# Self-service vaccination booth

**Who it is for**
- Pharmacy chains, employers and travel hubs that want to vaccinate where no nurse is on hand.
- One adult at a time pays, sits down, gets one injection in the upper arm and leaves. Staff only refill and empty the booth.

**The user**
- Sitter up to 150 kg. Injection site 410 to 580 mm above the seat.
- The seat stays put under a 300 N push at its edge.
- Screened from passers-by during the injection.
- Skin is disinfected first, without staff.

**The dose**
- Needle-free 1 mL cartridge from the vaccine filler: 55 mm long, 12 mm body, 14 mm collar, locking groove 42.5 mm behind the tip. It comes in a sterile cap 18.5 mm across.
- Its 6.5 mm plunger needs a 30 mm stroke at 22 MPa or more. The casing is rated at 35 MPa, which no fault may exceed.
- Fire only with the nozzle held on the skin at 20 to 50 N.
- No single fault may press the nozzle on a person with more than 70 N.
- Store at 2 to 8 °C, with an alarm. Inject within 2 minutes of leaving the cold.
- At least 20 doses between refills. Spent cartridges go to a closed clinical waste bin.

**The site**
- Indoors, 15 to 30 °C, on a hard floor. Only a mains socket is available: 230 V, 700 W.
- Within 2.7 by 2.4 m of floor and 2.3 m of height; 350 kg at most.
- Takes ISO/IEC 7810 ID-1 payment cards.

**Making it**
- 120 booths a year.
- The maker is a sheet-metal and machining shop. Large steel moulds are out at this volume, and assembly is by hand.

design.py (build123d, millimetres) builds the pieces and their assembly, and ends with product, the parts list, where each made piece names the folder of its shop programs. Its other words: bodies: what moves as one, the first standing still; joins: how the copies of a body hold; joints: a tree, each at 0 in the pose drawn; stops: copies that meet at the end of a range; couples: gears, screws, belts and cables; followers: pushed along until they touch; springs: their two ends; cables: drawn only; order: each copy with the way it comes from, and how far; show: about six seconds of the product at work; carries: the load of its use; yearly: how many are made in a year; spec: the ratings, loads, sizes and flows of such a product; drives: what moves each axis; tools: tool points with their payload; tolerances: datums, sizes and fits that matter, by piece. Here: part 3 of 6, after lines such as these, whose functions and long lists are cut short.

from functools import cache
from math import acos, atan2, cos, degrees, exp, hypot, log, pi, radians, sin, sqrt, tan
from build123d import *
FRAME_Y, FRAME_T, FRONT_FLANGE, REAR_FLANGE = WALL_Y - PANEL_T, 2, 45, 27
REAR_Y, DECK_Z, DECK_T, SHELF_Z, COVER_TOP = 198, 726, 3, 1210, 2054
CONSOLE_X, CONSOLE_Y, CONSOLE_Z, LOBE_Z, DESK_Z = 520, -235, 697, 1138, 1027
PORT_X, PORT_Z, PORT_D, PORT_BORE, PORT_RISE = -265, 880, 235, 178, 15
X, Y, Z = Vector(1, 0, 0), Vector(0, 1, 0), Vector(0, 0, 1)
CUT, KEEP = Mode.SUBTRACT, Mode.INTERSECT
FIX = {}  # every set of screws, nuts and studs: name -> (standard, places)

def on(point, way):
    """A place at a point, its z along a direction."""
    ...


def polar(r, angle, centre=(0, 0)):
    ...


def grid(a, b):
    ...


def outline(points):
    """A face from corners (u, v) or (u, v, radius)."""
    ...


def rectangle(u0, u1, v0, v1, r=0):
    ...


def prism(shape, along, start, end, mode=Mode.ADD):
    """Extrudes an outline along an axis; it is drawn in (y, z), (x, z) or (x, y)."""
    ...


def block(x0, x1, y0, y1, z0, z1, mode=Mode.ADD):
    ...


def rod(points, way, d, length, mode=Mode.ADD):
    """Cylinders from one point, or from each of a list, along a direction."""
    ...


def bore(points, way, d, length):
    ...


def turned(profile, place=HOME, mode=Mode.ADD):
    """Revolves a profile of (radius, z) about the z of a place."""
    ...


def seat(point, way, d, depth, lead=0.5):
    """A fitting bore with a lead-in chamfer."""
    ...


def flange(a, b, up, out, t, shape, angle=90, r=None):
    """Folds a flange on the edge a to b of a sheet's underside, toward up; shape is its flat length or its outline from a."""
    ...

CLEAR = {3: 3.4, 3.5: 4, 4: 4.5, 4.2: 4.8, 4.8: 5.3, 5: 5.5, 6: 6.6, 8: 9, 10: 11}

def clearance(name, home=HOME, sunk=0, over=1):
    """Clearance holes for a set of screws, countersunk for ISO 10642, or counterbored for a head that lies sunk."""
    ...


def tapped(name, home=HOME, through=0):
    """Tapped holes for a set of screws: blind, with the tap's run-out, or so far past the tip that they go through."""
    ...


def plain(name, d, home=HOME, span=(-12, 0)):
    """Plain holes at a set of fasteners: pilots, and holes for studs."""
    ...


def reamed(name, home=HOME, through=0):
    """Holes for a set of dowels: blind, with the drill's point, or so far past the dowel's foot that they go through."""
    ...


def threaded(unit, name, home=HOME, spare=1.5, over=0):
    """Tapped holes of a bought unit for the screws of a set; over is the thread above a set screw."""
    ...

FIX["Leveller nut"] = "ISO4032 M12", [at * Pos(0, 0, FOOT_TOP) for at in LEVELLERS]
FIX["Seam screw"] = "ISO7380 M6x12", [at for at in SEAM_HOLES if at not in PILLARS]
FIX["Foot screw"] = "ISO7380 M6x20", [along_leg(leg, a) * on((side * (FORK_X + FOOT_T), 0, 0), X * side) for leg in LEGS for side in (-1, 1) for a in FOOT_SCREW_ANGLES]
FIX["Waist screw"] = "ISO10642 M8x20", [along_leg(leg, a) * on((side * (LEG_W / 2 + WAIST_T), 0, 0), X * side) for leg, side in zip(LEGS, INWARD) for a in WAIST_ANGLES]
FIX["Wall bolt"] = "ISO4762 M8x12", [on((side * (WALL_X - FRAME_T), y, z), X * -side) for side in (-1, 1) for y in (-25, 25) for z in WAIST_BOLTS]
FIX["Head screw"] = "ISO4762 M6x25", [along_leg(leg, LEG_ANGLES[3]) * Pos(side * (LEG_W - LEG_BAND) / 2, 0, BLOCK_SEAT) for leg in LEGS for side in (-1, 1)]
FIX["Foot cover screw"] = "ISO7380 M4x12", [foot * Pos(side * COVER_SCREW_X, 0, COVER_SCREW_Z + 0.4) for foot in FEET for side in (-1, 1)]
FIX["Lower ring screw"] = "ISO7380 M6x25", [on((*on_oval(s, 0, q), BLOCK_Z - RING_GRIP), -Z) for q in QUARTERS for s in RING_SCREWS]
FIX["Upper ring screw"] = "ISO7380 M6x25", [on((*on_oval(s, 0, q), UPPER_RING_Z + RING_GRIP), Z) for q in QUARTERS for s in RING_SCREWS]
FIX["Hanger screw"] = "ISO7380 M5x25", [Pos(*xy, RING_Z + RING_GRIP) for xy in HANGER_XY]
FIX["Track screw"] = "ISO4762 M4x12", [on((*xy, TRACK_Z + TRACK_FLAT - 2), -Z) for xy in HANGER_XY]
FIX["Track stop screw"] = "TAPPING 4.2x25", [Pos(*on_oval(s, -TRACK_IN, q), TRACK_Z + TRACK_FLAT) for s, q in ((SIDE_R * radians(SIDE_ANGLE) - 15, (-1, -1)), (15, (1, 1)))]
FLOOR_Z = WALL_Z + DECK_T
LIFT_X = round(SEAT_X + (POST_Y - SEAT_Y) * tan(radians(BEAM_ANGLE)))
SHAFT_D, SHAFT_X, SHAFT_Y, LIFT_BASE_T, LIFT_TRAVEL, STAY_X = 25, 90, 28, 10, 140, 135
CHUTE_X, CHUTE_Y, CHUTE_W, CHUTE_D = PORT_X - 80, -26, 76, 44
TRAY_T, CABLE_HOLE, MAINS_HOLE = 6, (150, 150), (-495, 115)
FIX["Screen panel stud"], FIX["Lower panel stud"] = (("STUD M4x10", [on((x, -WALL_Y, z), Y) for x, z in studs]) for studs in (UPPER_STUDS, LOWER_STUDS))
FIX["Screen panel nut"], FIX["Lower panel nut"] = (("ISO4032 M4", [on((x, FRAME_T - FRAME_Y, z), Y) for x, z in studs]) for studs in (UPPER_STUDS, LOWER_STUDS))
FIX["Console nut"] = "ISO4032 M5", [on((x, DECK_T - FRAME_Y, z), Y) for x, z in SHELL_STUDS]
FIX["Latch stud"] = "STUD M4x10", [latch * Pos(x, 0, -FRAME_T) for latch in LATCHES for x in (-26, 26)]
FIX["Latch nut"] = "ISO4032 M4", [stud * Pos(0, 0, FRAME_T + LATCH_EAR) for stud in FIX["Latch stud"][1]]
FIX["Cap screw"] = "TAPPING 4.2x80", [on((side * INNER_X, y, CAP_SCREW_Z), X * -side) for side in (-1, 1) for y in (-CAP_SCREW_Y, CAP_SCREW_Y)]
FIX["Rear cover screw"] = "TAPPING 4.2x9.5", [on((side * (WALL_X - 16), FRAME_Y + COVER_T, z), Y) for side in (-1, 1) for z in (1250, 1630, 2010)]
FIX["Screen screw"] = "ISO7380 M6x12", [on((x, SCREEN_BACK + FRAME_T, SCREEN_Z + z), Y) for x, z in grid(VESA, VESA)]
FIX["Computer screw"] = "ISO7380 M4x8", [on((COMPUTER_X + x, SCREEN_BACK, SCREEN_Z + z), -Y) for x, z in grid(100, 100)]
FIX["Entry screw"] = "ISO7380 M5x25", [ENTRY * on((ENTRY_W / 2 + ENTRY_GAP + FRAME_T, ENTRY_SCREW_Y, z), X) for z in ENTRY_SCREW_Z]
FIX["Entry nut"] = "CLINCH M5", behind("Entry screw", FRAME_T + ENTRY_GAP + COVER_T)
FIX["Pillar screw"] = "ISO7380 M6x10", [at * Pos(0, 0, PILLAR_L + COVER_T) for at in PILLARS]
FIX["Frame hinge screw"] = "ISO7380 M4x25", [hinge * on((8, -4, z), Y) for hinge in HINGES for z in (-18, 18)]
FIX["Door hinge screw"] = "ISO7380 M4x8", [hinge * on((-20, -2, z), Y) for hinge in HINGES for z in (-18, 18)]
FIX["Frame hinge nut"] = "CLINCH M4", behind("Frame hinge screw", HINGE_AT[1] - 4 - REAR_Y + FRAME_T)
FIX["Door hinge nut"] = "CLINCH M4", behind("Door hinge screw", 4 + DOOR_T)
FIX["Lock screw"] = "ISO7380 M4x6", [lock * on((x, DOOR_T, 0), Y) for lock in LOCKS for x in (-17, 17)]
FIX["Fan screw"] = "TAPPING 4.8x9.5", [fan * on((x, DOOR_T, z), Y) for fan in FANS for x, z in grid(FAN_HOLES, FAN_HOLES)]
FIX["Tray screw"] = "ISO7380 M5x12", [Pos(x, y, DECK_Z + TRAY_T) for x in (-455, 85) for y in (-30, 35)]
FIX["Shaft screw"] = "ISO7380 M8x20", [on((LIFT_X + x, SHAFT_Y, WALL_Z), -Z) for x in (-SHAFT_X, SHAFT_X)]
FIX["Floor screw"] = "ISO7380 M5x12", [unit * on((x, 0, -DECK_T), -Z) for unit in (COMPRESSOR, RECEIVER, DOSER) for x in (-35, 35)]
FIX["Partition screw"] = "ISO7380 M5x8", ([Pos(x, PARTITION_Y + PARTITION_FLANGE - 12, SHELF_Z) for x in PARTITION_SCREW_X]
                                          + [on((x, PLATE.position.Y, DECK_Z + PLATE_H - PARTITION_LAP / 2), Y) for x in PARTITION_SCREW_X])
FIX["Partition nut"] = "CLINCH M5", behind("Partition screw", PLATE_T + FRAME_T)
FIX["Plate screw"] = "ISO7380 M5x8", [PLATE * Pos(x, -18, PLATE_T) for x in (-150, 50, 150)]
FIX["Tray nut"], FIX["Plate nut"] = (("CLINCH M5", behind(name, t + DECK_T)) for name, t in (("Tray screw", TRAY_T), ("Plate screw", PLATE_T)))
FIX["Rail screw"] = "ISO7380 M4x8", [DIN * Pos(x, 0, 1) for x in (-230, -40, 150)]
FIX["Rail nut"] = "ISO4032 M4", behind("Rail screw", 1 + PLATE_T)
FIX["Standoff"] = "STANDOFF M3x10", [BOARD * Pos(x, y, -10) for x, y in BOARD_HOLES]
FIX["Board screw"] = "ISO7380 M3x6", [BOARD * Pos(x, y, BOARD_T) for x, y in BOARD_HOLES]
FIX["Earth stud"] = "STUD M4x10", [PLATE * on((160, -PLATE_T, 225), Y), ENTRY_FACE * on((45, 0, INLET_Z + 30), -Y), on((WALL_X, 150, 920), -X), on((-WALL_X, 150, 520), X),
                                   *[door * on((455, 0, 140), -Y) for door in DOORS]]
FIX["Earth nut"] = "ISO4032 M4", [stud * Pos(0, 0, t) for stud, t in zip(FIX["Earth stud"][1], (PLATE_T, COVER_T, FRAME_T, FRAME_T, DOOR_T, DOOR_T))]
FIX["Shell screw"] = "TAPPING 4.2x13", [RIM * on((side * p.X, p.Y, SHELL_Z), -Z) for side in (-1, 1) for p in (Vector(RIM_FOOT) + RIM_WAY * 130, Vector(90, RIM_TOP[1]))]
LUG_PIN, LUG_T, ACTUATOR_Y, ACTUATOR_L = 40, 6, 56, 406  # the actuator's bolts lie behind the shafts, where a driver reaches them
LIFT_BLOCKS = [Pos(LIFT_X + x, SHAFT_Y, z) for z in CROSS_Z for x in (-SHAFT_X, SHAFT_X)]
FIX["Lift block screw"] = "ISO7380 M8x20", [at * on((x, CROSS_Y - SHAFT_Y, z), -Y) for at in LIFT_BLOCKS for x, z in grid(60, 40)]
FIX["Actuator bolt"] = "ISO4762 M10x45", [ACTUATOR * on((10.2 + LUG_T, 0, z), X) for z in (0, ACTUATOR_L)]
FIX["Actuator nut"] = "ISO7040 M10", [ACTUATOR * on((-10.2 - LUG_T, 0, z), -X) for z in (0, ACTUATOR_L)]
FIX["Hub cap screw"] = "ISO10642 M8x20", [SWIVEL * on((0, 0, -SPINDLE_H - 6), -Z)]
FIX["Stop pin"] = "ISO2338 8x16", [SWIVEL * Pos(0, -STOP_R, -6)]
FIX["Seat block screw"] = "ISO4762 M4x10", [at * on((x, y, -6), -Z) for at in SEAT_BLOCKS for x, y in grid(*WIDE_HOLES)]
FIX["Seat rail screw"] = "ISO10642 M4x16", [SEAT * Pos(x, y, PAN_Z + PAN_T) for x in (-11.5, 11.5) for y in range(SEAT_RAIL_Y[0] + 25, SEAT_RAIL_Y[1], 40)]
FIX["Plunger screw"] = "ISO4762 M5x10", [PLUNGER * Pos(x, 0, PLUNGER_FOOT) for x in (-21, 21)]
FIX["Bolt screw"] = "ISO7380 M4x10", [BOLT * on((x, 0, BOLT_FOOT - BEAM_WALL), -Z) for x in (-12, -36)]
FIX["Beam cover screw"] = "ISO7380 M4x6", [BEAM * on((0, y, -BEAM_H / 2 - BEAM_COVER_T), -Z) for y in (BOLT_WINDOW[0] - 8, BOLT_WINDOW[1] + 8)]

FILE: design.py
def make_lug(reach):
    with BuildPart() as p:
        prism([(-18, -reach), (18, -reach), (18, 18, 18), (-18, 18, 18)], "x", 0, LUG_T)
        bore((0, 0, 0), X, 10.3, LUG_T)
    return p.part


LIFT_SHAFTS = [Pos(LIFT_X + x, SHAFT_Y, FLOOR_Z) for x in (-SHAFT_X, SHAFT_X)]


def make_lift_shaft():
    with BuildPart() as p:
        rod((0, 0, 0), Z, SHAFT_D, DECK_Z - FLOOR_Z)
        chamfer(p.edges().filter_by(GeomType.CIRCLE), 1)
        tapped("Shaft screw", LIFT_SHAFTS[0])
    return p.part


def make_lift_block():
    with BuildPart() as p:
        prism([(-39, -30), (39, -30), (39, 14), (23, 30), (-23, 30), (-39, 14)], "z", -33.5, 33.5)
        bore((0, 0, -40), Z, SHAFT_D + 0.06, 80)
        threaded("Lift block", "Lift block screw", LIFT_BLOCKS[0], 4)
    return p.part


def make_actuator():
    with BuildPart() as p:
        prism(rectangle(-12, 12, -12, 24, 11), "x", -10, 10)
        prism(rectangle(-22, 22, -22, 70, 14), "z", 20, 70)
        rod((0, 0, 70), Z, 36, 170)
        rod((0, 45, 70), Z, 42, 115)
        bore((0, 0, 60), Z, 20.1, 180)
        bore((-10, 0, 0), X, 10.05, 20)
    return p.part


def make_actuator_rod():
    with BuildPart() as p:
        rod((0, 0, 62 + LIFT_TRAVEL), Z, 20, ACTUATOR_L + 12 - 62 - LIFT_TRAVEL)
        bore((-10, 0, ACTUATOR_L), X, 10.05, 20)
    return p.part


# ---------------------------------------------------------------- the stage behind the port, drawn about the port's axis
STAGE = Pos(PORT_X, 0, PORT_Z)
TRAVERSE, TRIM, APPROACH = (-80, 170), 30, 165  # the nozzle reaches 30 past the port's ring
TRAY_Z = DECK_Z + TRAY_T
TRAY_TOP = TRAY_Z - PORT_Z
RAILS = {12: (12, 8, 27, 13, 45.4, 20, 25), 15: (15, 10, 32, 16, 58.8, 25, 40)}  # MGN: rail width, height; block width, height, length, holes; rail pitch
X_RAIL_Y, X_RAIL_L, X_BLOCKS_X, CARRIAGE_T = 50, 400, (-45, 17), 12
CARRIAGE_Z = TRAY_TOP + RAILS[15][3]
MOUNT_H, MOUNT_T, X_SCREW_Y, X_MOTOR_X, X_SCREW_L, NUT_BLOCK_X = 44, 8, 125, 195, 315, (-20, -8)
COLUMN_X, COLUMN_Y, COLUMN_TOP, Z_RAILS_Y, Z_RAIL_L, Z_BLOCK_Z = (-86, -76), (-2, 102), 35, (15, 85), 120, -38
Z_SCREW_X, Z_NUT_Z, STAGE_T = -87, (-30, -18), 8
SLIDE_X = COLUMN_X[1] + RAILS[12][3]
BRACE_X = SLIDE_X + STAGE_T + RAILS[12][3]
Y_RAIL_L, Y_RAIL_Y, Y_BLOCK_Y, BALL_SCREW_AT, SERVO_Z, LUG_Y, CELL_T, BEARING_Y = 225, 12.5, 101, (-33, 65), 115, (38, 50), 14, (105, 129)
SERVO_SLOT = (-1, 4)  # the servo slides toward the ball screw to take the belt, and back to tension it
CAMERA_Z, STRIKE_W, STRIKE_Z, MOUNT_SLOT = 36, 34, 862, 5  # the camera looks over the chute's strike plate
NEMA_HOLES, NEMA_PILOT = grid(31, 31), 22  # NEMA 17
SEAT_D, JOURNAL_D, CLAMPED_D = 21.99, 8.005, 7.99  # N7 and k5 for a 608 bearing; g5 where a nut clamps its ring
MOUNT_D, LEAD_D = 22.04, 7.95  # room for retaining compound; a rolled Tr8 screw is under size
GT2 = 2 / pi  # pitch diameter a tooth
TIP_Y, BODY = -115, 64  # the nozzle at home; the injector's square


def stage(origin, along, out):
    return STAGE * Plane(origin, along, out).location


def along_y(x, y, z):
    """A place whose z points to the rear."""
    return Pos(x, y, z) * Rot(-90, 0, 0)


X_RAIL = STAGE * Pos(30, X_RAIL_Y, TRAY_TOP)
X_BLOCKS = [STAGE * Pos(x, X_RAIL_Y, TRAY_TOP) for x in X_BLOCKS_X]
Z_RAILS, Z_BLOCKS = ([stage((COLUMN_X[1], y, z), Z, X) for y in Z_RAILS_Y] for z in (Z_BLOCK_Z + 3, Z_BLOCK_Z))
Y_RAIL, Y_BLOCK = (stage((SLIDE_X + STAGE_T, y, 0), Y, X) for y in (Y_RAIL_Y, Y_BLOCK_Y))
X_MOTOR = stage((X_MOTOR_X, X_SCREW_Y, TRAY_TOP + MOUNT_H), -Y, -X)
X_STEADY = X_MOTOR * Pos(0, 0, X_SCREW_L - MOUNT_T)
X_NUT = X_MOTOR * Pos(0, 0, X_MOTOR_X - NUT_BLOCK_X[1])
Z_MOTOR = stage((Z_SCREW_X, X_RAIL_Y, COLUMN_TOP + STAGE_T), Y, -Z)
Z_NUT = Z_MOTOR * Pos(0, 0, COLUMN_TOP + STAGE_T - Z_NUT_Z[1])
BALL_SCREW = STAGE * along_y(BALL_SCREW_AT[0], 0, BALL_SCREW_AT[1])
SERVO = STAGE * along_y(BALL_SCREW_AT[0], BEARING_Y[1] - 5, SERVO_Z)
Y_PULLEYS = [STAGE * along_y(BALL_SCREW_AT[0], BEARING_Y[1] + 5, z) for z in (BALL_SCREW_AT[1], SERVO_Z)]
Y_BEARINGS = [BALL_SCREW * Pos(0, 0, y) for y in (BEARING_Y[0], BEARING_Y[1] - 7)]
X_BEARING = X_STEADY * Pos(0, 0, 0.5)
CAMERA, SPRAY = STAGE * Pos(SLIDE_X, -88.5, CAMERA_Z), STAGE * Pos(SLIDE_X + STAGE_T, -88, -32)
SPOUT = (4.5, -8, 0)
SPOUT_WAY = (Vector(PORT_X, CONSOLE_Y - PORT_RISE, PORT_Z) - (SPRAY * Pos(SPOUT)).position).normalized()  # at the skin in the middle of the port
MAGAZINE_X, STATIONS, STATION_R, COLD_R, BRACKET_Y, BRACKET_T, MAGAZINE_MOTOR_X = -20, 24, 75, 93, -119, 3, 16
MAGAZINE = along_y(MAGAZINE_X, BRACKET_Y, PORT_Z)
MAGAZINE_MOTOR = Plane((MAGAZINE_MOTOR_X, -63, TRAY_Z + MOUNT_H), X, -Y).location
MOUNTS = [X_MOTOR, X_STEADY, MAGAZINE_MOTOR]
SWITCHES = [STAGE * Pos(-150, 20, TRAY_TOP), stage((COLUMN_X[0], X_RAIL_Y - 24, -62), Z, -X), stage((SLIDE_X + STAGE_T, 80, 23), Y, X)]  # they see column, Z nut block and brace
VALVES, CHUTE, DRIP_TRAY = Pos(60, 100, TRAY_Z), Pos(CHUTE_X, CHUTE_Y, TRAY_Z), Pos(PORT_X + 45, -158, TRAY_Z)
VALVE_X = (-30, -10, 10, 30)  # lock, unlock, arm, fire
NUT_HOLES = [polar(8, a) for a in (-45, -135)]


def rail_holes(size, length):
    count = round(length / RAILS[size][6])
    return [RAILS[size][6] * (k - (count - 1) / 2) for k in range(count)]


def rail_screws(places, size, length, used):
    return [at * Pos(rail_holes(size, length)[k], 0, RAILS[size][1] - 4) for at in places for k in used]


def block_screws(places, size, grip):
    return [at * Pos(x, y, RAILS[size][3] + grip) for at in places for x, y in grid(RAILS[size][5], RAILS[size][5])]


def under_tray(places, offsets):
    return [on((*tuple((at * Pos(x, 0, 0)).position)[:2], DECK_Z), -Z) for at in places for x in offsets]


FIX["X rail screw"] = "ISO4762 M3x10", rail_screws([X_RAIL], 15, X_RAIL_L, (0, 1, 5, 7, 9))
FIX["Z rail screw"] = "ISO4762 M3x10", rail_screws(Z_RAILS, 12, Z_RAIL_L, (0, 3, 4))
FIX["Y rail screw"] = "ISO4762 M3x10", rail_screws([Y_RAIL], 12, Y_RAIL_L, (0, 2, 4, 6))
FIX["X block screw"] = "ISO4762 M3x12", block_screws(X_BLOCKS, 15, 8.5)  # MGN15 is tapped 4 deep
FIX["Z block screw"] = "ISO4762 M3x8", block_screws(Z_BLOCKS, 12, 5)  # MGN12 is tapped 3.5 deep
FIX["Y block screw"] = "ISO4762 M3x8", block_screws([Y_BLOCK], 12, 5)
FIX["Mount screw"] = "ISO10642 M4x16", under_tray([at * Pos(0, 0, MOUNT_T / 2) for at in MOUNTS[:2]], (-14, 14))
FIX["Tension screw"] = "ISO7380 M4x16", under_tray([MAGAZINE_MOTOR * Pos(0, 0, MOUNT_T / 2)], (-14, 14))  # in slots: the motor moves to tension the belt, the stations stay
FIX["Motor screw"] = "ISO4762 M3x12", [at * Pos(x, y, MOUNT_T) for at in (X_MOTOR, Z_MOTOR, MAGAZINE_MOTOR) for x, y in NEMA_HOLES]
FIX["Lead nut screw"] = "ISO4762 M3x16", [at * Pos(x, y * side, 12) for at, side in ((X_NUT, -1), (Z_NUT, 1)) for x, y in NUT_HOLES]
FIX["X nut block screw"] = "ISO4762 M4x20", [STAGE * on((sum(NUT_BLOCK_X) / 2, X_SCREW_Y + y, CARRIAGE_Z), -Z) for y in (-10, 10)]
FIX["Z nut block screw"] = "ISO4762 M4x16", [STAGE * on((SLIDE_X + STAGE_T, X_RAIL_Y + y, sum(Z_NUT_Z) / 2), X) for y in (-8, 8)]
FIX["Column screw"] = "ISO4762 M5x20", [STAGE * on((COLUMN_X[0], y, CARRIAGE_Z + CARRIAGE_T / 2), -X) for y in (16, 50, 86)]
FIX["Bridge screw"] = "ISO4762 M4x16", [STAGE * Pos(sum(COLUMN_X) / 2, X_RAIL_Y + y, COLUMN_TOP + STAGE_T) for y in (-44, 44)]
FIX["Bearing block screw"] = "ISO4762 M4x16", [STAGE * on((SLIDE_X, sum(BEARING_Y) / 2, z), -X) for z in (50, 81)]
FIX["Servo screw"] = "ISO4762 M4x10", [SERVO * Pos(*polar(23, a), 5) for a in (45, 225)]
FIX["Ball screw nut"] = "ISO4035 M8x1", [BALL_SCREW * Pos(0, 0, BEARING_Y[1])]
FIX["Cell screw"] = "ISO4762 M4x18", [BALL_SCREW * on((0, y, LUG_Y[0]), -Z) for y in (-14.5, 14.5)]
FIX["Ball nut screw"] = "ISO4762 M4x14", [BALL_SCREW * Pos(x, 0, LUG_Y[1] + CELL_T + 8) for x in (-14.5, 14.5)]
FIX["Nut lug screw"] = "ISO4762 M4x20", [STAGE * on((BRACE_X + STAGE_T / 2, LUG_Y[0], z), -Y) for z in (25, 37)]
FIX["Platform screw"] = "ISO4762 M4x16", [STAGE * on((BRACE_X + STAGE_T / 2, y, -BODY / 2 - STAGE_T), -Z) for y in (4, 42, 80)]
FIX["Injector screw"] = "ISO4762 M4x16", [STAGE * on((x, y, -BODY / 2 - STAGE_T), -Z) for x in (-12, 12) for y in (10, 81)]
FIX["Camera screw"] = "ISO4762 M3x12", [CAMERA * on((STAGE_T, 0, z), X) for z in (-17.5, 17.5)]
FIX["Spray screw"] = "ISO4762 M3x12", [SPRAY * on((-STAGE_T, y, 0), -X) for y in (-5, 5)]
FIX["Switch screw"] = "ISO10642 M3x16", [at * on((x, 0, -grip), -Z) for at, grip in zip(SWITCHES[1:3], (10, STAGE_T)) for x in (-7, 7)]
FIX["Short switch screw"] = "ISO10642 M3x10", [SWITCHES[0] * on((x, 0, -TRAY_T), -Z) for x in (-7, 7)]
FIX["Valve screw"] = "ISO10642 M4x12", under_tray([VALVES], (-30, 30))
FIX["Chute screw"] = "ISO4762 M4x10", [CHUTE * Pos(x, 0, 5) for x in (-54, 54)]
FIX["Drip tray screw"] = "ISO4762 M4x10", [DRIP_TRAY * Pos(x, 0, 5) for x in (-69, 69)]

FIX["Y pulley screw"] = "ISO4026 M3x4", [at * on((6.5, 0, 3.5), X) for at in Y_PULLEYS]
# Dowels locate the stage's plates; each rail is pushed against two pins, and the second Z rail is set by the slide plate.
# Each pair that two dowels locate is first screwed together bare: the holes in the edge of one are drilled through those of the other, both are reamed H7 as one, and the pair is marked.
REAMED_TOGETHER = [["Tray", "Motor mount"], ["Column", "Carriage"], ["Bridge", "Column"], ["Slide plate", "Bearing block"]]
FIX["Mount dowel"] = "ISO2338 5x14", [at * Pos(0, 0, -14) for at in under_tray([at * Pos(0, 0, MOUNT_T / 2) for at in MOUNTS[:2]], (-6, 6))]
FIX["Column dowel"] = "ISO2338 6x20", [STAGE * on((COLUMN_X[0] + 20, y, CARRIAGE_Z + CARRIAGE_T / 2), -X) for y in (26, 76)]
FIX["Bridge dowel"] = "ISO2338 5x16", [STAGE * Pos(sum(COLUMN_X) / 2, X_RAIL_Y + y, COLUMN_TOP - STAGE_T) for y in (-33, 33)]
FIX["Bearing block dowel"] = "ISO2338 5x14", [STAGE * on((SLIDE_X + 14, y, z), -X) for y, z in ((111, 58), (123, 73))]
FIX["Rail pin"] = "ISO2338 5x8", [rail * Pos(x, side * (RAILS[size][0] / 2 + 2.5), -5.5)
                                  for rail, size, side, along in ((X_RAIL, 15, 1, (-170, 170)), (Z_RAILS[0], 12, 1, (-45, 45)), (Y_RAIL, 12, -1, (-85, 85))) for x in along]
FIX["Y stop pin"] = "ISO2338 6x20", [STAGE * on((SLIDE_X, Y_BLOCK_Y - APPROACH - RAILS[12][4] / 2 - 3, z), X) for z in (-10, 10)]


def rail_section(size, play=0):
    w, h = RAILS[size][0] / 2 + play, RAILS[size][1] + play
    half = [(w, -play), (w, h - 4.2 + play), (w - 1.2, h - 3 + play), (w, h - 1.8 - play), (w, h)]
    return half + [(-y, z) for y, z in half[::-1]]


def make_rail(size, length):
    with BuildPart() as p:
        prism(rail_section(size), "x", -length / 2, length / 2)
        bore([(x, 0, 0) for x in rail_holes(size, length)], Z, 3.5, size)
        bore([(x, 0, RAILS[size][1] - 4) for x in rail_holes(size, length)], Z, 6, size)
    return p.part


def make_guide_block(size, name, screws, home):
    _, _, w, h, length, _, _ = RAILS[size]
    with BuildPart() as p:
        block(-length / 2, length / 2, -w / 2, w / 2, 3, h)
        prism(rail_section(size, 0.04), "x", -length, length, CUT)
        threaded(name, screws, home, 0.5)
    return p.part


def make_stepper(name):
    """NEMA 17 with its encoder; z along the shaft."""
    with BuildPart() as p:
        prism(rectangle(-21, 21, -21, 21, 5), "z", -48, 0)
        prism(rectangle(-18, 18, -18, 18, 8), "z", -66, -48)
        rod((0, 0, 0), Z, NEMA_PILOT - 0.05, 2)
        turned(ROTOR_ROOM, mode=CUT)
        threaded(name, "Motor screw", X_MOTOR)
    return p.part


ROTOR_ROOM = [(0, -42.1), (12.05, -42.1), (12.05, -7.9), (4.05, -7.9), (4.05, 3), (0, 3)]


def make_stepper_rotor(d, length, flat=0):
    with BuildPart() as p:
        turned([(0, -42), (12, -42), (12, -8), (4, -8), (4, 1), (d / 2, 1.5), (d / 2, length - 0.5), (d / 2 - 0.5, length), (0, length)])
        if flat:
            block(d / 2 - 0.5, d, -d, d, length - flat, length, CUT)
    return p.part


def make_lead_nut(name, home):
    with BuildPart() as p:
        turned([(4.03, -4), (10.9, -4), (10.9, 0), (5.08, 0), (5.08, 11), (4.03, 11)])
        threaded(name, "Lead nut screw", home)
    return p.part


def make_motor_mount():
    with BuildPart() as p:
        prism([(-22, -MOUNT_H), (22, -MOUNT_H), (22, 22, 4), (-22, 22, 4)], "z", 0, MOUNT_T)
        seat((0, 0, 0), Z, MOUNT_D, MOUNT_T)  # takes a motor's pilot or a bearing
        clearance("Motor screw", X_MOTOR)
        tapped("Mount screw", X_MOTOR)
        reamed("Mount dowel", X_MOTOR)
    return p.part


def make_bearing_inner():
    with BuildPart() as p:
        turned(rectangle(4, 6.25, 0, 7))
    return p.part


def make_bearing_outer():
    with BuildPart() as p:
        turned([(6.5, 0), (10.7, 0), (11, 0.3), (11, 6.7), (10.7, 7), (6.5, 7)])
    return p.part


def make_carriage():
    x0, x1 = NUT_BLOCK_X[0] - 4, NUT_BLOCK_X[1] + 4
    with BuildPart() as p:
        prism([(COLUMN_X[1], 6), (40, 6, 6), (40, 70, 6), (x1, 100, 8), (x1, X_SCREW_Y + 17, 4), (x0, X_SCREW_Y + 17, 4), (x0, 96, 8), (COLUMN_X[1], 96)], "z", CARRIAGE_Z, CARRIAGE_Z + CARRIAGE_T)
        clearance("X block screw", STAGE, sunk=4)
        clearance("X nut block screw", STAGE)
        tapped("Column screw", STAGE)
        reamed("Column dowel", STAGE)
    return p.part


def make_x_nut_block():
    with BuildPart() as p:
        prism([(-15, CARRIAGE_Z + CARRIAGE_T - TRAY_TOP - MOUNT_H), (15, CARRIAGE_Z + CARRIAGE_T - TRAY_TOP - MOUNT_H), (15, 11, 4), (-15, 11, 4)], "z", 0, 12)
        seat((0, 0, 0), Z, 10.2, 12, 0.3)
        clearance("Lead nut screw", X_NUT)
        tapped("X nut block screw", X_NUT)
    return p.part


def make_column():
    (y0, y1), gap = COLUMN_Y, 18
    with BuildPart() as p:
        prism([(y0, CARRIAGE_Z - 4, 3), (y1, CARRIAGE_Z - 4, 3), (y1, COLUMN_TOP), (X_RAIL_Y + gap, COLUMN_TOP), (X_RAIL_Y + gap, -74, 7), (X_RAIL_Y - gap, -74, 7),
               (X_RAIL_Y - gap, COLUMN_TOP), (y0, COLUMN_TOP)], "x", *COLUMN_X)
        for name in ("Column screw", "Switch screw"):
            clearance(name, STAGE)
        for name in ("Z rail screw", "Chain arm screw"):
            tapped(name, STAGE, through=5)
        tapped("Bridge screw", STAGE)
        for name in ("Column dowel", "Rail pin"):
            reamed(name, STAGE, through=5)
        reamed("Bridge dowel", STAGE)
    return p.part


def make_bridge():
    with BuildPart() as p:
        prism([(-52, 1, 2), (-52, 11, 2), (-22, 22, 4), (22, 22, 4), (52, 11, 2), (52, 1, 2), (22, -22, 4), (-22, -22, 4)], "z", 0, STAGE_T)
        seat((0, 0, 0), Z, NEMA_PILOT, STAGE_T)
        for name in ("Motor screw", "Bridge screw"):
            clearance(name, Z_MOTOR)
        reamed("Bridge dowel", Z_MOTOR)
    return p.part


def make_z_nut_block():
    with BuildPart() as p:
        prism([(-16, -12, 4), (16, -12, 4), (16, SLIDE_X - Z_SCREW_X), (-16, SLIDE_X - Z_SCREW_X)], "z", 0, 12)
        seat((0, 0, 0), Z, 10.2, 12, 0.3)
        clearance("Lead nut screw", Z_NUT)
        tapped("Z nut block screw", Z_NUT)
    return p.part


def make_slide_plate():
    with BuildPart() as p:
        prism([(-100, -40, 4), (-68, -40, 2), (-68, -24, 6), (-48, -24, 6), (-48, -40, 2), (-8, -40, 8), (1, -56, 4), (100, -56, 4), (BEARING_Y[1], -14, 8), (BEARING_Y[1], 88, 4),
               (98, 88, 4), (64, 30, 10), (-66, 30, 10), (-80, CAMERA_Z + 24, 4), (-100, CAMERA_Z + 24, 4)], "x", SLIDE_X, SLIDE_X + STAGE_T)
        clearance("Z block screw", STAGE, sunk=4)
        for name in ("Z nut block screw", "Bearing block screw", "Camera screw", "Spray screw", "Switch screw"):
            clearance(name, STAGE)
        tapped("Y rail screw", STAGE, through=3)
        for name in ("Bearing block dowel", "Rail pin", "Y stop pin"):
            reamed(name, STAGE, through=3)
    return p.part


def servo_slots():
    """For the servo's pilot and its two screws."""
    rise = SERVO_Z - BALL_SCREW_AT[1]
    return [rectangle(x - d / 2, x + d / 2, y - rise + SERVO_SLOT[0] - d / 2, y - rise + SERVO_SLOT[1] + d / 2, d / 2)
            for (x, y), d in (((0, 0), 30), (polar(23, 45), CLEAR[4]), (polar(23, 225), CLEAR[4]))]


def make_bearing_block():
    """Carries the ball screw's two bearings and, above them, the servo."""
    y0, y1 = BEARING_Y
    rise, half = SERVO_Z - BALL_SCREW_AT[1], BALL_SCREW_AT[0] - SLIDE_X - STAGE_T
    with BuildPart() as p:
        prism([(-half, -rise - 24), (half, -rise - 24, 2), (half, 21, 4), (-half, 21)], "z", y0, y1)
        block(-half, half, -rise - 24, -25, y0, y1 - 5, CUT)
        bore((0, 0, y0), Z, 18, y1 - y0)
        for y, way in ((y0, Z), (y1, -Z)):
            seat((0, 0, y), way, SEAT_D, 7)
        for slot in servo_slots():
            prism(slot, "z", y0, y1, CUT)
        tapped("Bearing block screw", BALL_SCREW)
        reamed("Bearing block dowel", BALL_SCREW)
    return p.part


def make_ball_screw():
    y0, y1 = BEARING_Y
    with BuildPart() as p:
        turned([(0, -110), (6, -110), (6, y0), (CLAMPED_D / 2, y0), (CLAMPED_D / 2, y1), (4, y1), (4, y1 + 4.5), (3, y1 + 4.5), (3, y1 + 21), (0, y1 + 21)])
        block(2.5, 4, -4, 4, y1 + 5, y1 + 21, CUT)
    return p.part


def make_bearing_spacer():
    """Carries the nut's force from inner ring to inner ring."""
    with BuildPart() as p:
        turned(rectangle(4.05, 6, BEARING_Y[0] + 7, BEARING_Y[1] - 7))
    return p.part


def make_ball_nut():
    y = LUG_Y[1] + CELL_T
    with BuildPart() as p:
        turned([(6.03, y), (19.5, y), (19.5, y + 8), (10.5, y + 8), (10.5, y + 30), (6.03, y + 30)])
        clearance("Ball nut screw", BALL_SCREW)
    return p.part


def make_load_cell():
    with BuildPart() as p:
        turned(rectangle(7, 19.5, LUG_Y[1], LUG_Y[1] + CELL_T))
        for name in ("Cell screw", "Ball nut screw"):
            threaded("Load cell", name, BALL_SCREW)
    return p.part


def make_nut_lug():
    x0, x1, low = BRACE_X - 2 - BALL_SCREW_AT[0], BRACE_X + STAGE_T + 1 - BALL_SCREW_AT[0], BALL_SCREW_AT[1] - 19
    with BuildPart() as p:
        prism([(x0, -20, 4), (11, -20, 4), (11, 20, 4), (x1, 26, 6), (x1, low, 2), (x0, low, 2)], "z", *LUG_Y)
        bore((0, 0, 0), Z, 13, 100)
        for name in ("Cell screw", "Nut lug screw"):
            clearance(name, BALL_SCREW)
    return p.part


def make_brace():
    with BuildPart() as p:
        prism([(-4, -BODY / 2), (90, -BODY / 2), (Y_BLOCK_Y + 17, -15, 6), (Y_BLOCK_Y + 17, 18, 4), (90, 18, 6), (72, 43, 4), (LUG_Y[1], 43), (LUG_Y[1], 12, 6), (20, 12, 10), (-4, -14, 4)], "x", BRACE_X, BRACE_X + STAGE_T)
        clearance("Y block screw", STAGE, sunk=4)
        for name in ("Nut lug screw", "Platform screw"):
            tapped(name, STAGE)
    return p.part


def make_platform():
    with BuildPart() as p:
        prism(rectangle(BRACE_X - 2, 20, -4, 90, 4), "z", -BODY / 2 - STAGE_T, -BODY / 2)
        prism(rectangle(-26, 8, 22, 68, 7), "z", -BODY, 0, CUT)
        for name in ("Platform screw", "Injector screw"):
            clearance(name, STAGE)
    return p.part


def make_servo():
    with BuildPart() as p:
        prism(rectangle(-20, 20, -20, 20, 3), "z", -70, 0)
        rod((0, 0, 0), Z, 29.95, 2.5)
        turned([(0, -45.1), (9.05, -45.1), (9.05, -7.9), (3.05, -7.9), (3.05, 3), (0, 3)], mode=CUT)
        threaded("Servo", "Servo screw", SERVO)
    return p.part


def make_servo_rotor():
    with BuildPart() as p:
        turned([(0, -45), (9, -45), (9, -8), (3, -8), (3, 26), (0, 26)])
        block(2.5, 4, -4, 4, 10, 26, CUT)
    return p.part


def make_pulley(teeth, shaft, hub, name, screws, home):
    """GT2, drawn at its pitch circle, hub first."""
    r = teeth * GT2 / 2
    with BuildPart() as p:
        turned([(shaft / 2, 0), (min(hub / 2, 6), 0), (hub / 2, 1), (hub / 2, 7), (r + 2, 7.2), (r + 2, 8), (r, 8), (r, 15), (r + 2, 15), (r + 2, 16), (shaft / 2, 16)])
        threaded(name, screws, home, 0, 6)
    return p.part


def make_clutch_hub():
    """On the servo's shaft. Its magnets drag the pulley with 0.05 N m at most."""
    with BuildPart() as p:
        turned([(3, 0), (6, 0), (8, 1), (8, 7), (5, 7), (5, 18), (11, 18), (11, 34), (0, 34), (0, 17), (3, 17)])
        threaded("Clutch hub", "Y pulley screw", Y_PULLEYS[1], 0, 6)
    return p.part


def make_clutch_pulley():
    r = Y_TEETH * GT2 / 2
    with BuildPart() as p:
        turned([(5.03, 7.1), (r + 2, 7.1), (r + 2, 8), (r, 8), (r, 15), (r + 2, 15), (14, 17), (14, 36), (0, 36), (0, 34.1), (11.2, 34.1), (11.2, 17.9), (5.03, 17.9)])
    return p.part


def make_belt(teeth, far_teeth, apart):
    """GT2, 6 wide, from the origin along +x."""
    r0, r1 = teeth * GT2 / 2, far_teeth * GT2 / 2
    angle = degrees(acos((r0 - r1) / apart))
    with BuildPart() as p:
        for more, mode in ((1.2, Mode.ADD), (0, CUT)):
            a, b = ([polar(r + more, side * angle, (x, 0)) for side in (1, -1)] for r, x in ((r0, 0), (r1, apart)))
            band = [Edge.make_three_point_arc(a[0], (-r0 - more, 0), a[1]), Edge.make_line(a[1], b[1]), Edge.make_three_point_arc(b[1], (apart + r1 + more, 0), b[0]), Edge.make_line(b[0], a[0])]
            prism(Face(Wire(band)), "z", 8.5, 14.5, mode)
    return p.part


def make_camera():
    with BuildPart() as p:
        prism(rectangle(-42, 0, -21, 21, 2), "y", -11.5, 11.5)
        bore([(x, -11.5, 0) for x in (-30, -12)], Y, 9, 1)
        threaded("Camera", "Camera screw", CAMERA)
    return p.part


def make_spray_nozzle():
    with BuildPart() as p:
        block(0, 9, -10, 10, -5, 5)
        rod(SPOUT, SPOUT_WAY, 6, 8)
        bore(Vector(SPOUT) + SPOUT_WAY * 8, -SPOUT_WAY, 1, 5)
        threaded("Spray nozzle", "Spray screw", SPRAY)
    return p.part


def make_home_switch():
    with BuildPart() as p:
        block(-12, 12, -4, 4, 0, 10)
        threaded("Home switch", "Switch screw", SWITCHES[2], 1)
    return p.part


def make_valves():
    with BuildPart() as p:
        block(-42, 42, -30, 30, 0, 20)
        for x in VALVE_X:
            block(x - 9, x + 9, -35, 35, 20, 55)
        threaded("Valves", "Valve screw", VALVES)
    return p.part


def make_chute():
    w, d = CHUTE_W / 2, CHUTE_D / 2
    with BuildPart() as p:
        prism(rectangle(-w - 23, w + 23, -d - 4, d, 4), "z", 0, 5)
        for wall, mode in ((0, Mode.ADD), (2, CUT)):
            loft([outline(rectangle(wall - w, w - wall, 2 * wall - d - 2, d - wall, 6 - wall)), Pos(0, 0, 68) * outline(rectangle(wall - w - 7, w + 7 - wall, 2 * wall - 128, d - wall, 10 - wall))], ruled=True, mode=mode)
        block(-STRIKE_W / 2, STRIKE_W / 2, -128, -124, 68, STRIKE_Z - TRAY_Z)  # the cartridge, ejected at the lowest trim, strikes this and drops
        clearance("Chute screw", CHUTE)
    return p.part


def make_drip_tray():
    with BuildPart() as p:
        prism(rectangle(-76, 76, -10, 10, 6), "z", 0, 5)
        prism(rectangle(-62, 62, -26, 26, 8), "z", 0, 14)
        prism(rectangle(-60, 60, -24, 24, 6), "z", 2, 14, CUT)
        clearance("Drip tray screw", DRIP_TRAY)
    return p.part


# ---------------------------------------------------------------- injector: distances run back from the nozzle's tip
NOSE_S, JAW_S, FRONT_S, MIDDLE_S, BARREL_S, CAP_S, END_S = 30, 42.5, 76, 111, 139, 187, 205
BORE_D, SPIGOT, PISTON_T, DOSE, LOCK, ROD_D, TIES = 50, 2, 13, 31, 6, 6, grid(48, 48)
CARTRIDGE_L, SLEEVE_S, TRIGGER_L, COLLAR_L, SPRING_S, JAW_TRAVEL = 55, 34, 21, 4, 119, 1.5
EJECT = CARTRIDGE_L - NOSE_S
PISTON_S = CAP_S - SPIGOT - PISTON_T
LOCK_PORTS = {"unlock": 89.5, "lock": 103.5}  # air before the sleeve's land drives it back and frees the jaws; air behind it shuts them
CAP_GROOVE = (26.2, 28.4, 1.15)
SLEEVE_BORE, SLEEVE_STEP, SEAL_LEAD = 26.1, 12, 1.3  # the sleeve's seal enters its bore over a cone of 30 degrees
TAIL_L, TAIL_D, RING_S, PISTON_GROOVE, FINGER_S, FINGER_X = 4, 8.58, 96.5, (21.5, 4, 4), 81, 17  # the three magnets' seats, and the sensor's finger
TRIGGER_SPRING_S, FLANGE_S = CARTRIDGE_L + TRIGGER_L + TAIL_L, MIDDLE_S + SPIGOT  # the nose's flange is the middle block's pilot


def injector(s):
    return STAGE * along_y(0, TIP_Y + s, 0)


JAWS = [injector(JAW_S) * Rot(0, 0, turn) * on((4.85, 0, 0), X) for turn in (90, 210, 330)]
LOCK_FITTINGS = [injector(s) * on((0, -BODY / 2, 0), -Y) for s in LOCK_PORTS.values()]
FIX["Tie screw"] = "ISO4762 M5x110", [injector(END_S) * Pos(x, y, 0) for x, y in TIES]
FIX["Sensor screw"] = "ISO4762 M3x16", [injector(s) * on((BODY / 2 + 10, 0, 0), X) for s in (125, 196)]
FIX["Nose seal"] = "ORING 16.5x1", [injector(92)]
FIX["Flange seal"] = "ORING 39.5x1.5", [injector(MIDDLE_S - 3)]
FIX["Sleeve seal"] = "ORING 23.5x1.5", [injector(79.5)]
FIX["Lock piston seal"] = "ORING 35.5x1.5", [injector(93.5)]
FIX["Piston seal"] = "ORING 45x2.5", [injector(PISTON_S + 9.5)]
FIX["Cap seal"] = "ORING 53x1.5", [injector(CAP_S + 0.55)]


def groove(r, root, middle, width):
    return [(r, middle - width / 2), (root, middle - width / 2), (root, middle + width / 2), (r, middle + width / 2)]


def square_body(length):
    prism(rectangle(-BODY / 2, BODY / 2, -BODY / 2, BODY / 2, 6), "z", 0, length)


def make_cartridge():
    with BuildPart() as p:
        turned([(0.09, 0), (5, 0), (7, 2), (7, 10), (6, 11), (6, JAW_S - 2.2), (4.8, JAW_S - 1), (4.8, JAW_S + 1), (6, JAW_S + 2.2), (6, CARTRIDGE_L - 1), (5, CARTRIDGE_L),
                (3.25, CARTRIDGE_L), (3.25, 8), (0.09, 4)])
    return p.part


def make_nose():
    r, joint, end, step = 8.98, MIDDLE_S - NOSE_S, FLANGE_S - NOSE_S, TRIGGER_L - COLLAR_L
    with BuildPart() as p:
        turned([(6.55, 0), (r - 0.5, 0), (r, 0.5), *groove(r, 8.25, 92 - NOSE_S, 1.5), (r, joint - 6), (20.5, joint - 6), (20.98, joint - 5.5), *groove(20.98, 19.8, joint - 3, 2),
                (20.98, end - 0.3), (20.68, end), (7.5, end), (7, end - 0.5), (7, step), (6.05, step), (6.05, 0.5)])
        for turn in (90, 210, 330):
            bore((0, 0, JAW_S - NOSE_S), (*polar(1, turn), 0), 4.05, 10)
    return p.part


def make_jaw():
    with BuildPart() as p:
        turned([(0, 0), (0.9, 0), (1.95, 1.05), (1.95, 3.05), (0.9, 4.1), (0, 4.1)])
    return p.part


def make_lock_sleeve():
    """A ring piston: forward, its bore holds the jaws in; back, its wide mouth frees them."""
    r, big = 13.02, 19.02
    with BuildPart() as p:
        profile = [(10.5, 34), (r - 0.6, 34), (r, 34.6), *groove(r, 11.85, 79.5, 2), (r, 88), (15, 88), (15, 90.5), (big - 0.4, 90.5), (big, 90.9), *groove(big, 17.85, 93.5, 2),
                   (big, RING_S), (15, RING_S), (15, 99), (9.55, 99), (9.05, 98.5), (9.05, 41), (10.5, 38.8)]
        turned([(u, s - SLEEVE_S) for u, s in profile])
    return p.part


def make_trigger_sleeve():
    """Pushes the spent cartridge right out, and then keeps the jaws from falling into the bore."""
    neck, end = TRIGGER_L - COLLAR_L, TRIGGER_L + TAIL_L
    with BuildPart() as p:
        turned([(3.15, 0), (5.45, 0), (5.95, 0.5), (5.95, neck), (6.9, neck), (6.9, TRIGGER_L), (TAIL_D / 2, TRIGGER_L), (TAIL_D / 2, end - 0.3), (TAIL_D / 2 - 0.3, end), (3.45, end), (3.15, end - 0.3)])
    return p.part


def make_magnet(outer, inner, length):
    with BuildPart() as p:
        turned(rectangle(inner / 2, outer / 2, 0, length))
    return p.part


def make_trigger_spring():
    """4.5 N with a cartridge in, 1.5 N without."""
    with BuildPart() as p:
        turned(rectangle(5.2, 5.9, 0, FLANGE_S - TRIGGER_SPRING_S))
    return p.part


def make_return_spring():
    """39 to 90 N, against about 25 N of the seal's friction."""
    with BuildPart() as p:
        turned(rectangle(14.95, 17.25, 0, PISTON_S - SPRING_S))
    return p.part


def make_front_block():
    length = MIDDLE_S - FRONT_S
    with BuildPart() as p:
        square_body(length)
        r = SLEEVE_BORE / 2
        turned([(0, 0), (r, 0), (r, SLEEVE_STEP - SEAL_LEAD), (r + SEAL_LEAD * tan(radians(30)), SLEEVE_STEP), (0, SLEEVE_STEP)], mode=CUT)
        seat((0, 0, length), -Z, 42, 6)
        seat((0, 0, length - 6), -Z, 38.1, length - 6 - SLEEVE_STEP)
        bore((BODY / 2, 0, FINGER_S - FRONT_S), -X, 5.2, BODY / 2 - FINGER_X + 0.5)
        for s in LOCK_PORTS.values():
            for d, depth in ((5, 6), (4.2, 8), (2.5, 16)):
                bore((0, -BODY / 2, s - FRONT_S), Y, d, depth)
        tapped("Tie screw", injector(FRONT_S))
    return p.part


def make_middle_block():
    length = BARREL_S - MIDDLE_S
    with BuildPart() as p:
        square_body(length)
        rod((0, 0, length), Z, BORE_D - 0.05, SPIGOT)
        seat((0, 0, 0), Z, 42, SPIGOT, 0.3)
        seat((0, 0, SPIGOT), Z, 8, length, 0.3)
        bore((0, 0, SPRING_S - MIDDLE_S), Z, 36, length)
        bore((0, 0, 20), -Y, 3.4, BODY)  # vent
        clearance("Tie screw", injector(MIDDLE_S))
        for name in ("Injector screw", "Sensor screw"):
            tapped(name, injector(MIDDLE_S))
    return p.part


def make_barrel():
    length = CAP_S - BARREL_S
    with BuildPart() as p:
        square_body(length)
        for z, way in ((0, Z), (length, -Z)):
            seat((0, 0, z), way, BORE_D, length)
        clearance("Tie screw", injector(BARREL_S))
    return p.part


def make_end_cap():
    length = END_S - CAP_S
    with BuildPart() as p:
        square_body(length)
        rod((0, 0, 0), -Z, BORE_D - 0.05, SPIGOT)
        turned(rectangle(*CAP_GROOVE[:2], 0, CAP_GROOVE[2]), mode=CUT)
        bore((0, 0, -SPIGOT), Z, 40, 1)  # lets the air under the resting piston
        bore((0, 0, -SPIGOT), Z, 10, length + SPIGOT)  # M10 x 1 air port
        clearance("Tie screw", injector(CAP_S))
        for name in ("Injector screw", "Sensor screw", "Hose clip screw"):
            tapped(name, injector(CAP_S))
    return p.part


def make_piston():
    r = BORE_D / 2 - 0.04
    with BuildPart() as p:
        turned([(2, 0), (r - 0.5, 0), (r, 0.5), *groove(r, *PISTON_GROOVE), *groove(r, 22.85, 9.5, 3.3), (r, PISTON_T - 0.5), (r - 0.5, PISTON_T),
                (0, PISTON_T), (0, 10.5), (1.65, 10.5), (1.65, 8.5), (2, 8.5)])
    return p.part


ROD_L = PISTON_S - CARTRIDGE_L - 0.5


def make_piston_rod():
    r = ROD_D / 2
    with BuildPart() as p:
        turned([(0, 0), (r - 0.5, 0), (r, 0.5), (r, ROD_L), (1.5, ROD_L), (1.5, ROD_L + 1.5), (2, ROD_L + 1.5), (2, ROD_L + 6.5), (1.5, ROD_L + 7), (0, ROD_L + 7)])
    return p.part


def make_rod_bush():
    with BuildPart() as p:
        turned(rectangle(ROD_D / 2 + 0.025, 4.015, 0, SPRING_S - FLANGE_S))
    return p.part


def make_lock_fitting():
    with BuildPart() as p:
        turned([(1, -4), (2.5, -4), (2.5, 0), (4.5, 0), (4.5, 15), (2, 15), (2, 4), (1, 4)])
    return p.part


def make_firing_fitting():
    with BuildPart() as p:
        turned([(3, -7), (5, -7), (5, 0), (7.5, 0), (7.5, 18), (4, 18), (4, 4), (3, 4)])
    return p.part


def make_sensor_block():
    """Senses the magnets of lock sleeve and piston through the wall, and that of the trigger sleeve with a finger in the front block."""
    with BuildPart() as p:
        block(BODY / 2, BODY / 2 + 10, -11, 11, FINGER_S - 4, 204)
        rod((FINGER_X, 0, FINGER_S), X, 5, BODY / 2 - FINGER_X)
        rod((BODY / 2 + 5, 0, 204), Z, 8, 10)
        clearance("Sensor screw", injector(0))
    return p.part

# ---------------------------------------------------------------- the way of the leads and tubes to the stage
CHAIN_Y, CHAIN_W, CHAIN_H, CHAIN_R, CHAIN_WALL, CHAIN_X = 102, 80, 24, 48, (7, 3), (-255, -375, -300)  # its fixed end, the middle of its bend, its moving end
CHAIN_TOP = SHELF_Z - FRAME_T
CHAIN_Z = (CHAIN_TOP - CHAIN_H / 2, CHAIN_TOP - CHAIN_H / 2 - 2 * CHAIN_R)
CHAIN_ENDS = [Pos(CHAIN_X[0], CHAIN_Y, CHAIN_TOP) * Rot(180, 0, 0), Pos(CHAIN_X[2], CHAIN_Y, CHAIN_Z[1] - CHAIN_H / 2)]  # z away from what carries each
CHAIN_ARM_T, CHAIN_END_L, CHAIN_SCREW_Y, COMB_T, COMB_X = 5, 24, (CHAIN_W - CHAIN_WALL[0]) / 2, 14, 11
LANES = {"camera": (-30, 4), "spray": (-23.5, 4), "unlock": (-17, 4), "lock": (-10.5, 4), "load cell": (-4.5, 3), "z motor": (2.5, 7), "servo": (11.5, 7), "sensors": (19.5, 5), "fire": (28, 8)}  # place, diameter
COMBS = [CHAIN_ENDS[0] * Pos(COMB_X, 0, 0) * Rot(0, 0, 180), CHAIN_ENDS[1] * Pos(COMB_X, 0, 0)]
CLIP, CLIP_T, CLIP_Z, CLIP_X = STAGE * Pos(0, 0, BODY / 2), 8, 73, 16
CLIP_GRIPS = {"unlock": 36, "lock": 46, "load cell": 57, "sensors": 122, "fire": 140}  # along the injector
FIX["Chain arm screw"] = "ISO4762 M4x14", [STAGE * on((COLUMN_X[0] - CHAIN_ARM_T, 96, z), -X) for z in (-30, 12)]
FIX["Chain screw"], FIX["Comb screw"] = (("TAPPING 4.2x13", [end * on((x, side * CHAIN_SCREW_Y, -t), -Z) for end, t in zip(CHAIN_ENDS, (FRAME_T, CHAIN_ARM_T)) for side in (-1, 1)]) for x in (-12, COMB_X))
FIX["Hose clip screw"] = "ISO4762 M3x10", [CLIP * Pos(x, TIP_Y + (CAP_S + END_S) / 2, 4) for x in (-6, 3)]


def make_drag_chain():
    with BuildPart() as p:
        for (side, wall), mode in (((0, 0), Mode.ADD), (CHAIN_WALL, CUT)):
            block(-CHAIN_END_L, 0, side - CHAIN_W / 2, CHAIN_W / 2 - side, wall, CHAIN_H - wall, mode)
        plain("Chain screw", 3.3, CHAIN_ENDS[1], (-18, 0))
    return p.part


def make_chain_arm():
    """Stands on the column, behind the Z motor, and carries the chain's moving end."""
    t, x, y0, y1 = CHAIN_ARM_T, COLUMN_X[0] - CHAIN_ARM_T, CHAIN_Y - CHAIN_W / 2 - 3, CHAIN_Y + CHAIN_W / 2 + 3
    top, reach = CHAIN_Z[1] - CHAIN_H / 2 - PORT_Z - 2.5 * t, CHAIN_X[2] + COMB_X + COMB_T / 2 - PORT_X - x - 2.5 * t
    with BuildPart() as p:
        prism([(88, -40, 4), (112, -40, 4), (y1, 40, 20), (y1, top), (y0, top), (y0, top - 14, 6), (106, 125, 20), (106, 28, 4), (88, 28, 4)], "x", x, x + t)
        flange((x, y0, top), (x, y1, top), X, Z, t, reach, r=1.5 * t)
        for name in ("Chain arm screw", "Chain screw", "Comb screw"):
            clearance(name, STAGE)
    return p.part


def make_cable_comb():
    """One at each end of the chain: the leads and tubes snap into it, which takes their pull off the plugs."""
    with BuildPart() as p:
        block(-COMB_T / 2, COMB_T / 2, -CHAIN_W / 2 - 2, CHAIN_W / 2 + 2, 0, CHAIN_H - 6)
        for y, d in LANES.values():
            bore((-COMB_T / 2, y, CHAIN_H / 2), X, d + 0.3, COMB_T)
            block(-COMB_T, COMB_T, y - 0.4 * d, y + 0.4 * d, CHAIN_H / 2, CHAIN_H, CUT)
        plain("Comb screw", 3.3, COMBS[1], (-18, 0))
    return p.part


def make_hose_clip():
    """Holds the injector's lines above the ball screw and the belt, and takes their pull off the fittings."""
    y = TIP_Y + (CAP_S + END_S) / 2
    with BuildPart() as p:
        block(-11, CLIP_X + 6, y - 9, y + 9, 0, 4)
        block(CLIP_X - 7, CLIP_X + 6, y - 9, y + 9, 0, CLIP_Z)
        prism(rectangle(CLIP_X - 9, CLIP_X + 6, CLIP_GRIPS["unlock"] - 6, CLIP_GRIPS["fire"] + 8, 2), "z", CLIP_Z, CLIP_Z + CLIP_T)
        for name, at in CLIP_GRIPS.items():
            d = LANES[name][1]
            bore((CLIP_X, at, CLIP_Z), Z, d + 0.3, CLIP_T)
            block(CLIP_X, CLIP_X + 6, at - 0.4 * d, at + 0.4 * d, CLIP_Z, CLIP_Z + CLIP_T, CUT)
        clearance("Hose clip screw", CLIP)
    return p.part


# ---------------------------------------------------------------- magazine and cold box, drawn about the bracket's rear face
FOAM_T, COLD_T, HOUSING_L, DISC_Z, DISC_T, DISC_R, PICK_D, COOLER_AT, COLD_BLOCK = 10, 3, 26, -73, 8, 78, 30, (63, -32), 28
NOTCH_D, CAP_D, CAP_T = 16, 18.5, 1.5  # each cartridge comes sealed in a cap, which snaps into the disc's rim and stays there when the nose draws the cartridge
HATCH_W, HATCH_L, PLUG_R, PLUG_T, DRAIN_D, DRAIN_Z = 56, 72, 93.5, 20, 5, -16.5
PROBE_AT, PROBE_D, PROBE_L, PROBE_LEAD, PROBE_HOLE = (0, -45), 6, 45, 3, 8
FLAP_AT, FLAP_T, FLAP_GAP, FLAP_ANGLE = (-92, -80), 1.5, 0.2, 30
DOWEL_SLOT_W, DOWEL_SLOT_L = 5.2, 7  # in the bracket's foot, along the line of its two dowels
COLD_Z = -BRACKET_T - FOAM_T - COLD_T
STATION_XY = [polar(STATION_R, 180 + 360 * k / STATIONS) for k in range(STATIONS)]
DISC, COOLER = MAGAZINE * Pos(0, 0, DISC_Z), MAGAZINE * Pos(*COOLER_AT, 0)
FLAP, PROBE, COLD_BOX = MAGAZINE * Pos(*FLAP_AT, 0), MAGAZINE * Pos(*PROBE_AT, COLD_Z), MAGAZINE * Pos(0, 0, -BRACKET_T)
MAGAZINE_BEARINGS = [MAGAZINE * Pos(0, 0, z) for z in (0, HOUSING_L - 7)]
BIG_PULLEY, SMALL_PULLEY = MAGAZINE * Pos(0, 0, HOUSING_L), MAGAZINE_MOTOR * Pos(0, 0, 7)
BELT_WAY = Vector(MAGAZINE_MOTOR_X - MAGAZINE_X, PORT_Z - TRAY_Z - MOUNT_H)
FIX["Housing screw"] = "ISO10642 M4x8", [MAGAZINE * on((*polar(20.5, a), -BRACKET_T), -Z) for a in (90, 210, 330)]
FIX["Cooler foot screw"] = "ISO10642 M4x8", [COOLER * on((0, y, -BRACKET_T), -Z) for y in (-24, 24)]
FIX["Bracket screw"] = "ISO4762 M4x8", [Pos(x, BRACKET_Y + 18, TRAY_Z + BRACKET_T) for x in (-105, -60, 75)]
FIX["Bracket dowel"] = "ISO2338 5x10", [Pos(x, BRACKET_Y + 18, DECK_Z) for x in (-90, 60)]
FIX["Solenoid screw"] = "ISO10642 M3x8", [FLAP * Pos(0, y, 0) for y in (-12.5, 12.5)]
FIX["Flap screw"] = "ISO7380 M3x6", [FLAP * Pos(x, 0, FLAP_GAP + FLAP_T) for x in (-4, 4)]
FIX["Cooler screw"] = "ISO10642 M3x10", [COOLER * on((x, 0, COLD_Z), -Z) for x in (-7, 7)]
FIX["Disc screw"] = "ISO4026 M4x6", [DISC * on((-9.5, 0, DISC_T + 9), -X)]
FIX["Big pulley screw"] = "ISO4026 M3x4", [BIG_PULLEY * on((-7.5, 0, 4), -X)]
FIX["Small pulley screw"] = "ISO4026 M3x4", [SMALL_PULLEY * on((6, 0, 3.5), X)]


def cold_holes(z0, z1, for_lead):
    for xy, d in (((0, 0), 13), (STATION_XY[0], PICK_D), (PROBE_AT, for_lead)):
        bore((*xy, z0), Z, d, z1 - z0)


def make_magazine_bracket():
    """The dowel under the pick hole locates it in a reamed hole; the far one only squares it, in a slot."""
    low, side = PORT_Z - TRAY_Z, COLD_R + 12
    x, _, z = (MAGAZINE.inverse() * FIX["Bracket dowel"][1][1]).position
    with BuildPart() as p:
        prism([(-side, -side, 8), (side, -side, 40), (side, low - 2 * BRACKET_T), (-side, low - 2 * BRACKET_T)], "z", -BRACKET_T, 0)
        flange((-side, low - 2 * BRACKET_T, -BRACKET_T), (side, low - 2 * BRACKET_T, -BRACKET_T), Z, Y, BRACKET_T, 24)
        cold_holes(-BRACKET_T, 0, PROBE_HOLE)
        bore((*COOLER_AT, 0), -Z, COLD_BLOCK + 4, BRACKET_T)
        bore((*FLAP_AT, 0), -Z, 15.5, BRACKET_T)
        for name in ("Housing screw", "Cooler foot screw", "Solenoid screw", "Bracket screw"):
            clearance(name, MAGAZINE)
        reamed("Bracket dowel", MAGAZINE)
        prism(rectangle(x - DOWEL_SLOT_L / 2, x + DOWEL_SLOT_L / 2, z - DOWEL_SLOT_W / 2, z + DOWEL_SLOT_W / 2, DOWEL_SLOT_W / 2), "y", low - BRACKET_T, low, CUT)
    return p.part


def make_cold_pad():
    with BuildPart() as p:
        rod((0, 0, 0), Z, 2 * COLD_R + 2.5, FOAM_T)  # 1.5% larger than the box
        cold_holes(0, FOAM_T, PROBE_HOLE + 2)
        bore((*COOLER_AT, 0), Z, COLD_BLOCK, FOAM_T)
    return p.part


def make_cold_plate():
    with BuildPart() as p:
        rod((0, 0, 0), Z, 2 * COLD_R - 2, COLD_T)
        cold_holes(0, COLD_T, PROBE_LEAD + 1)
        clearance("Cooler screw", MAGAZINE * Pos(0, 0, COLD_Z))
    return p.part


DRUM_R, DRUM_W, DRUM_T, DRUM_ANGLE = COLD_R - 2.5, 56, 1, 332
DRUM = MAGAZINE * Pos(0, 0, COLD_Z - DRUM_W / 2) * Rot(0, 90, 0) * Pos(0, DRUM_R, 0)
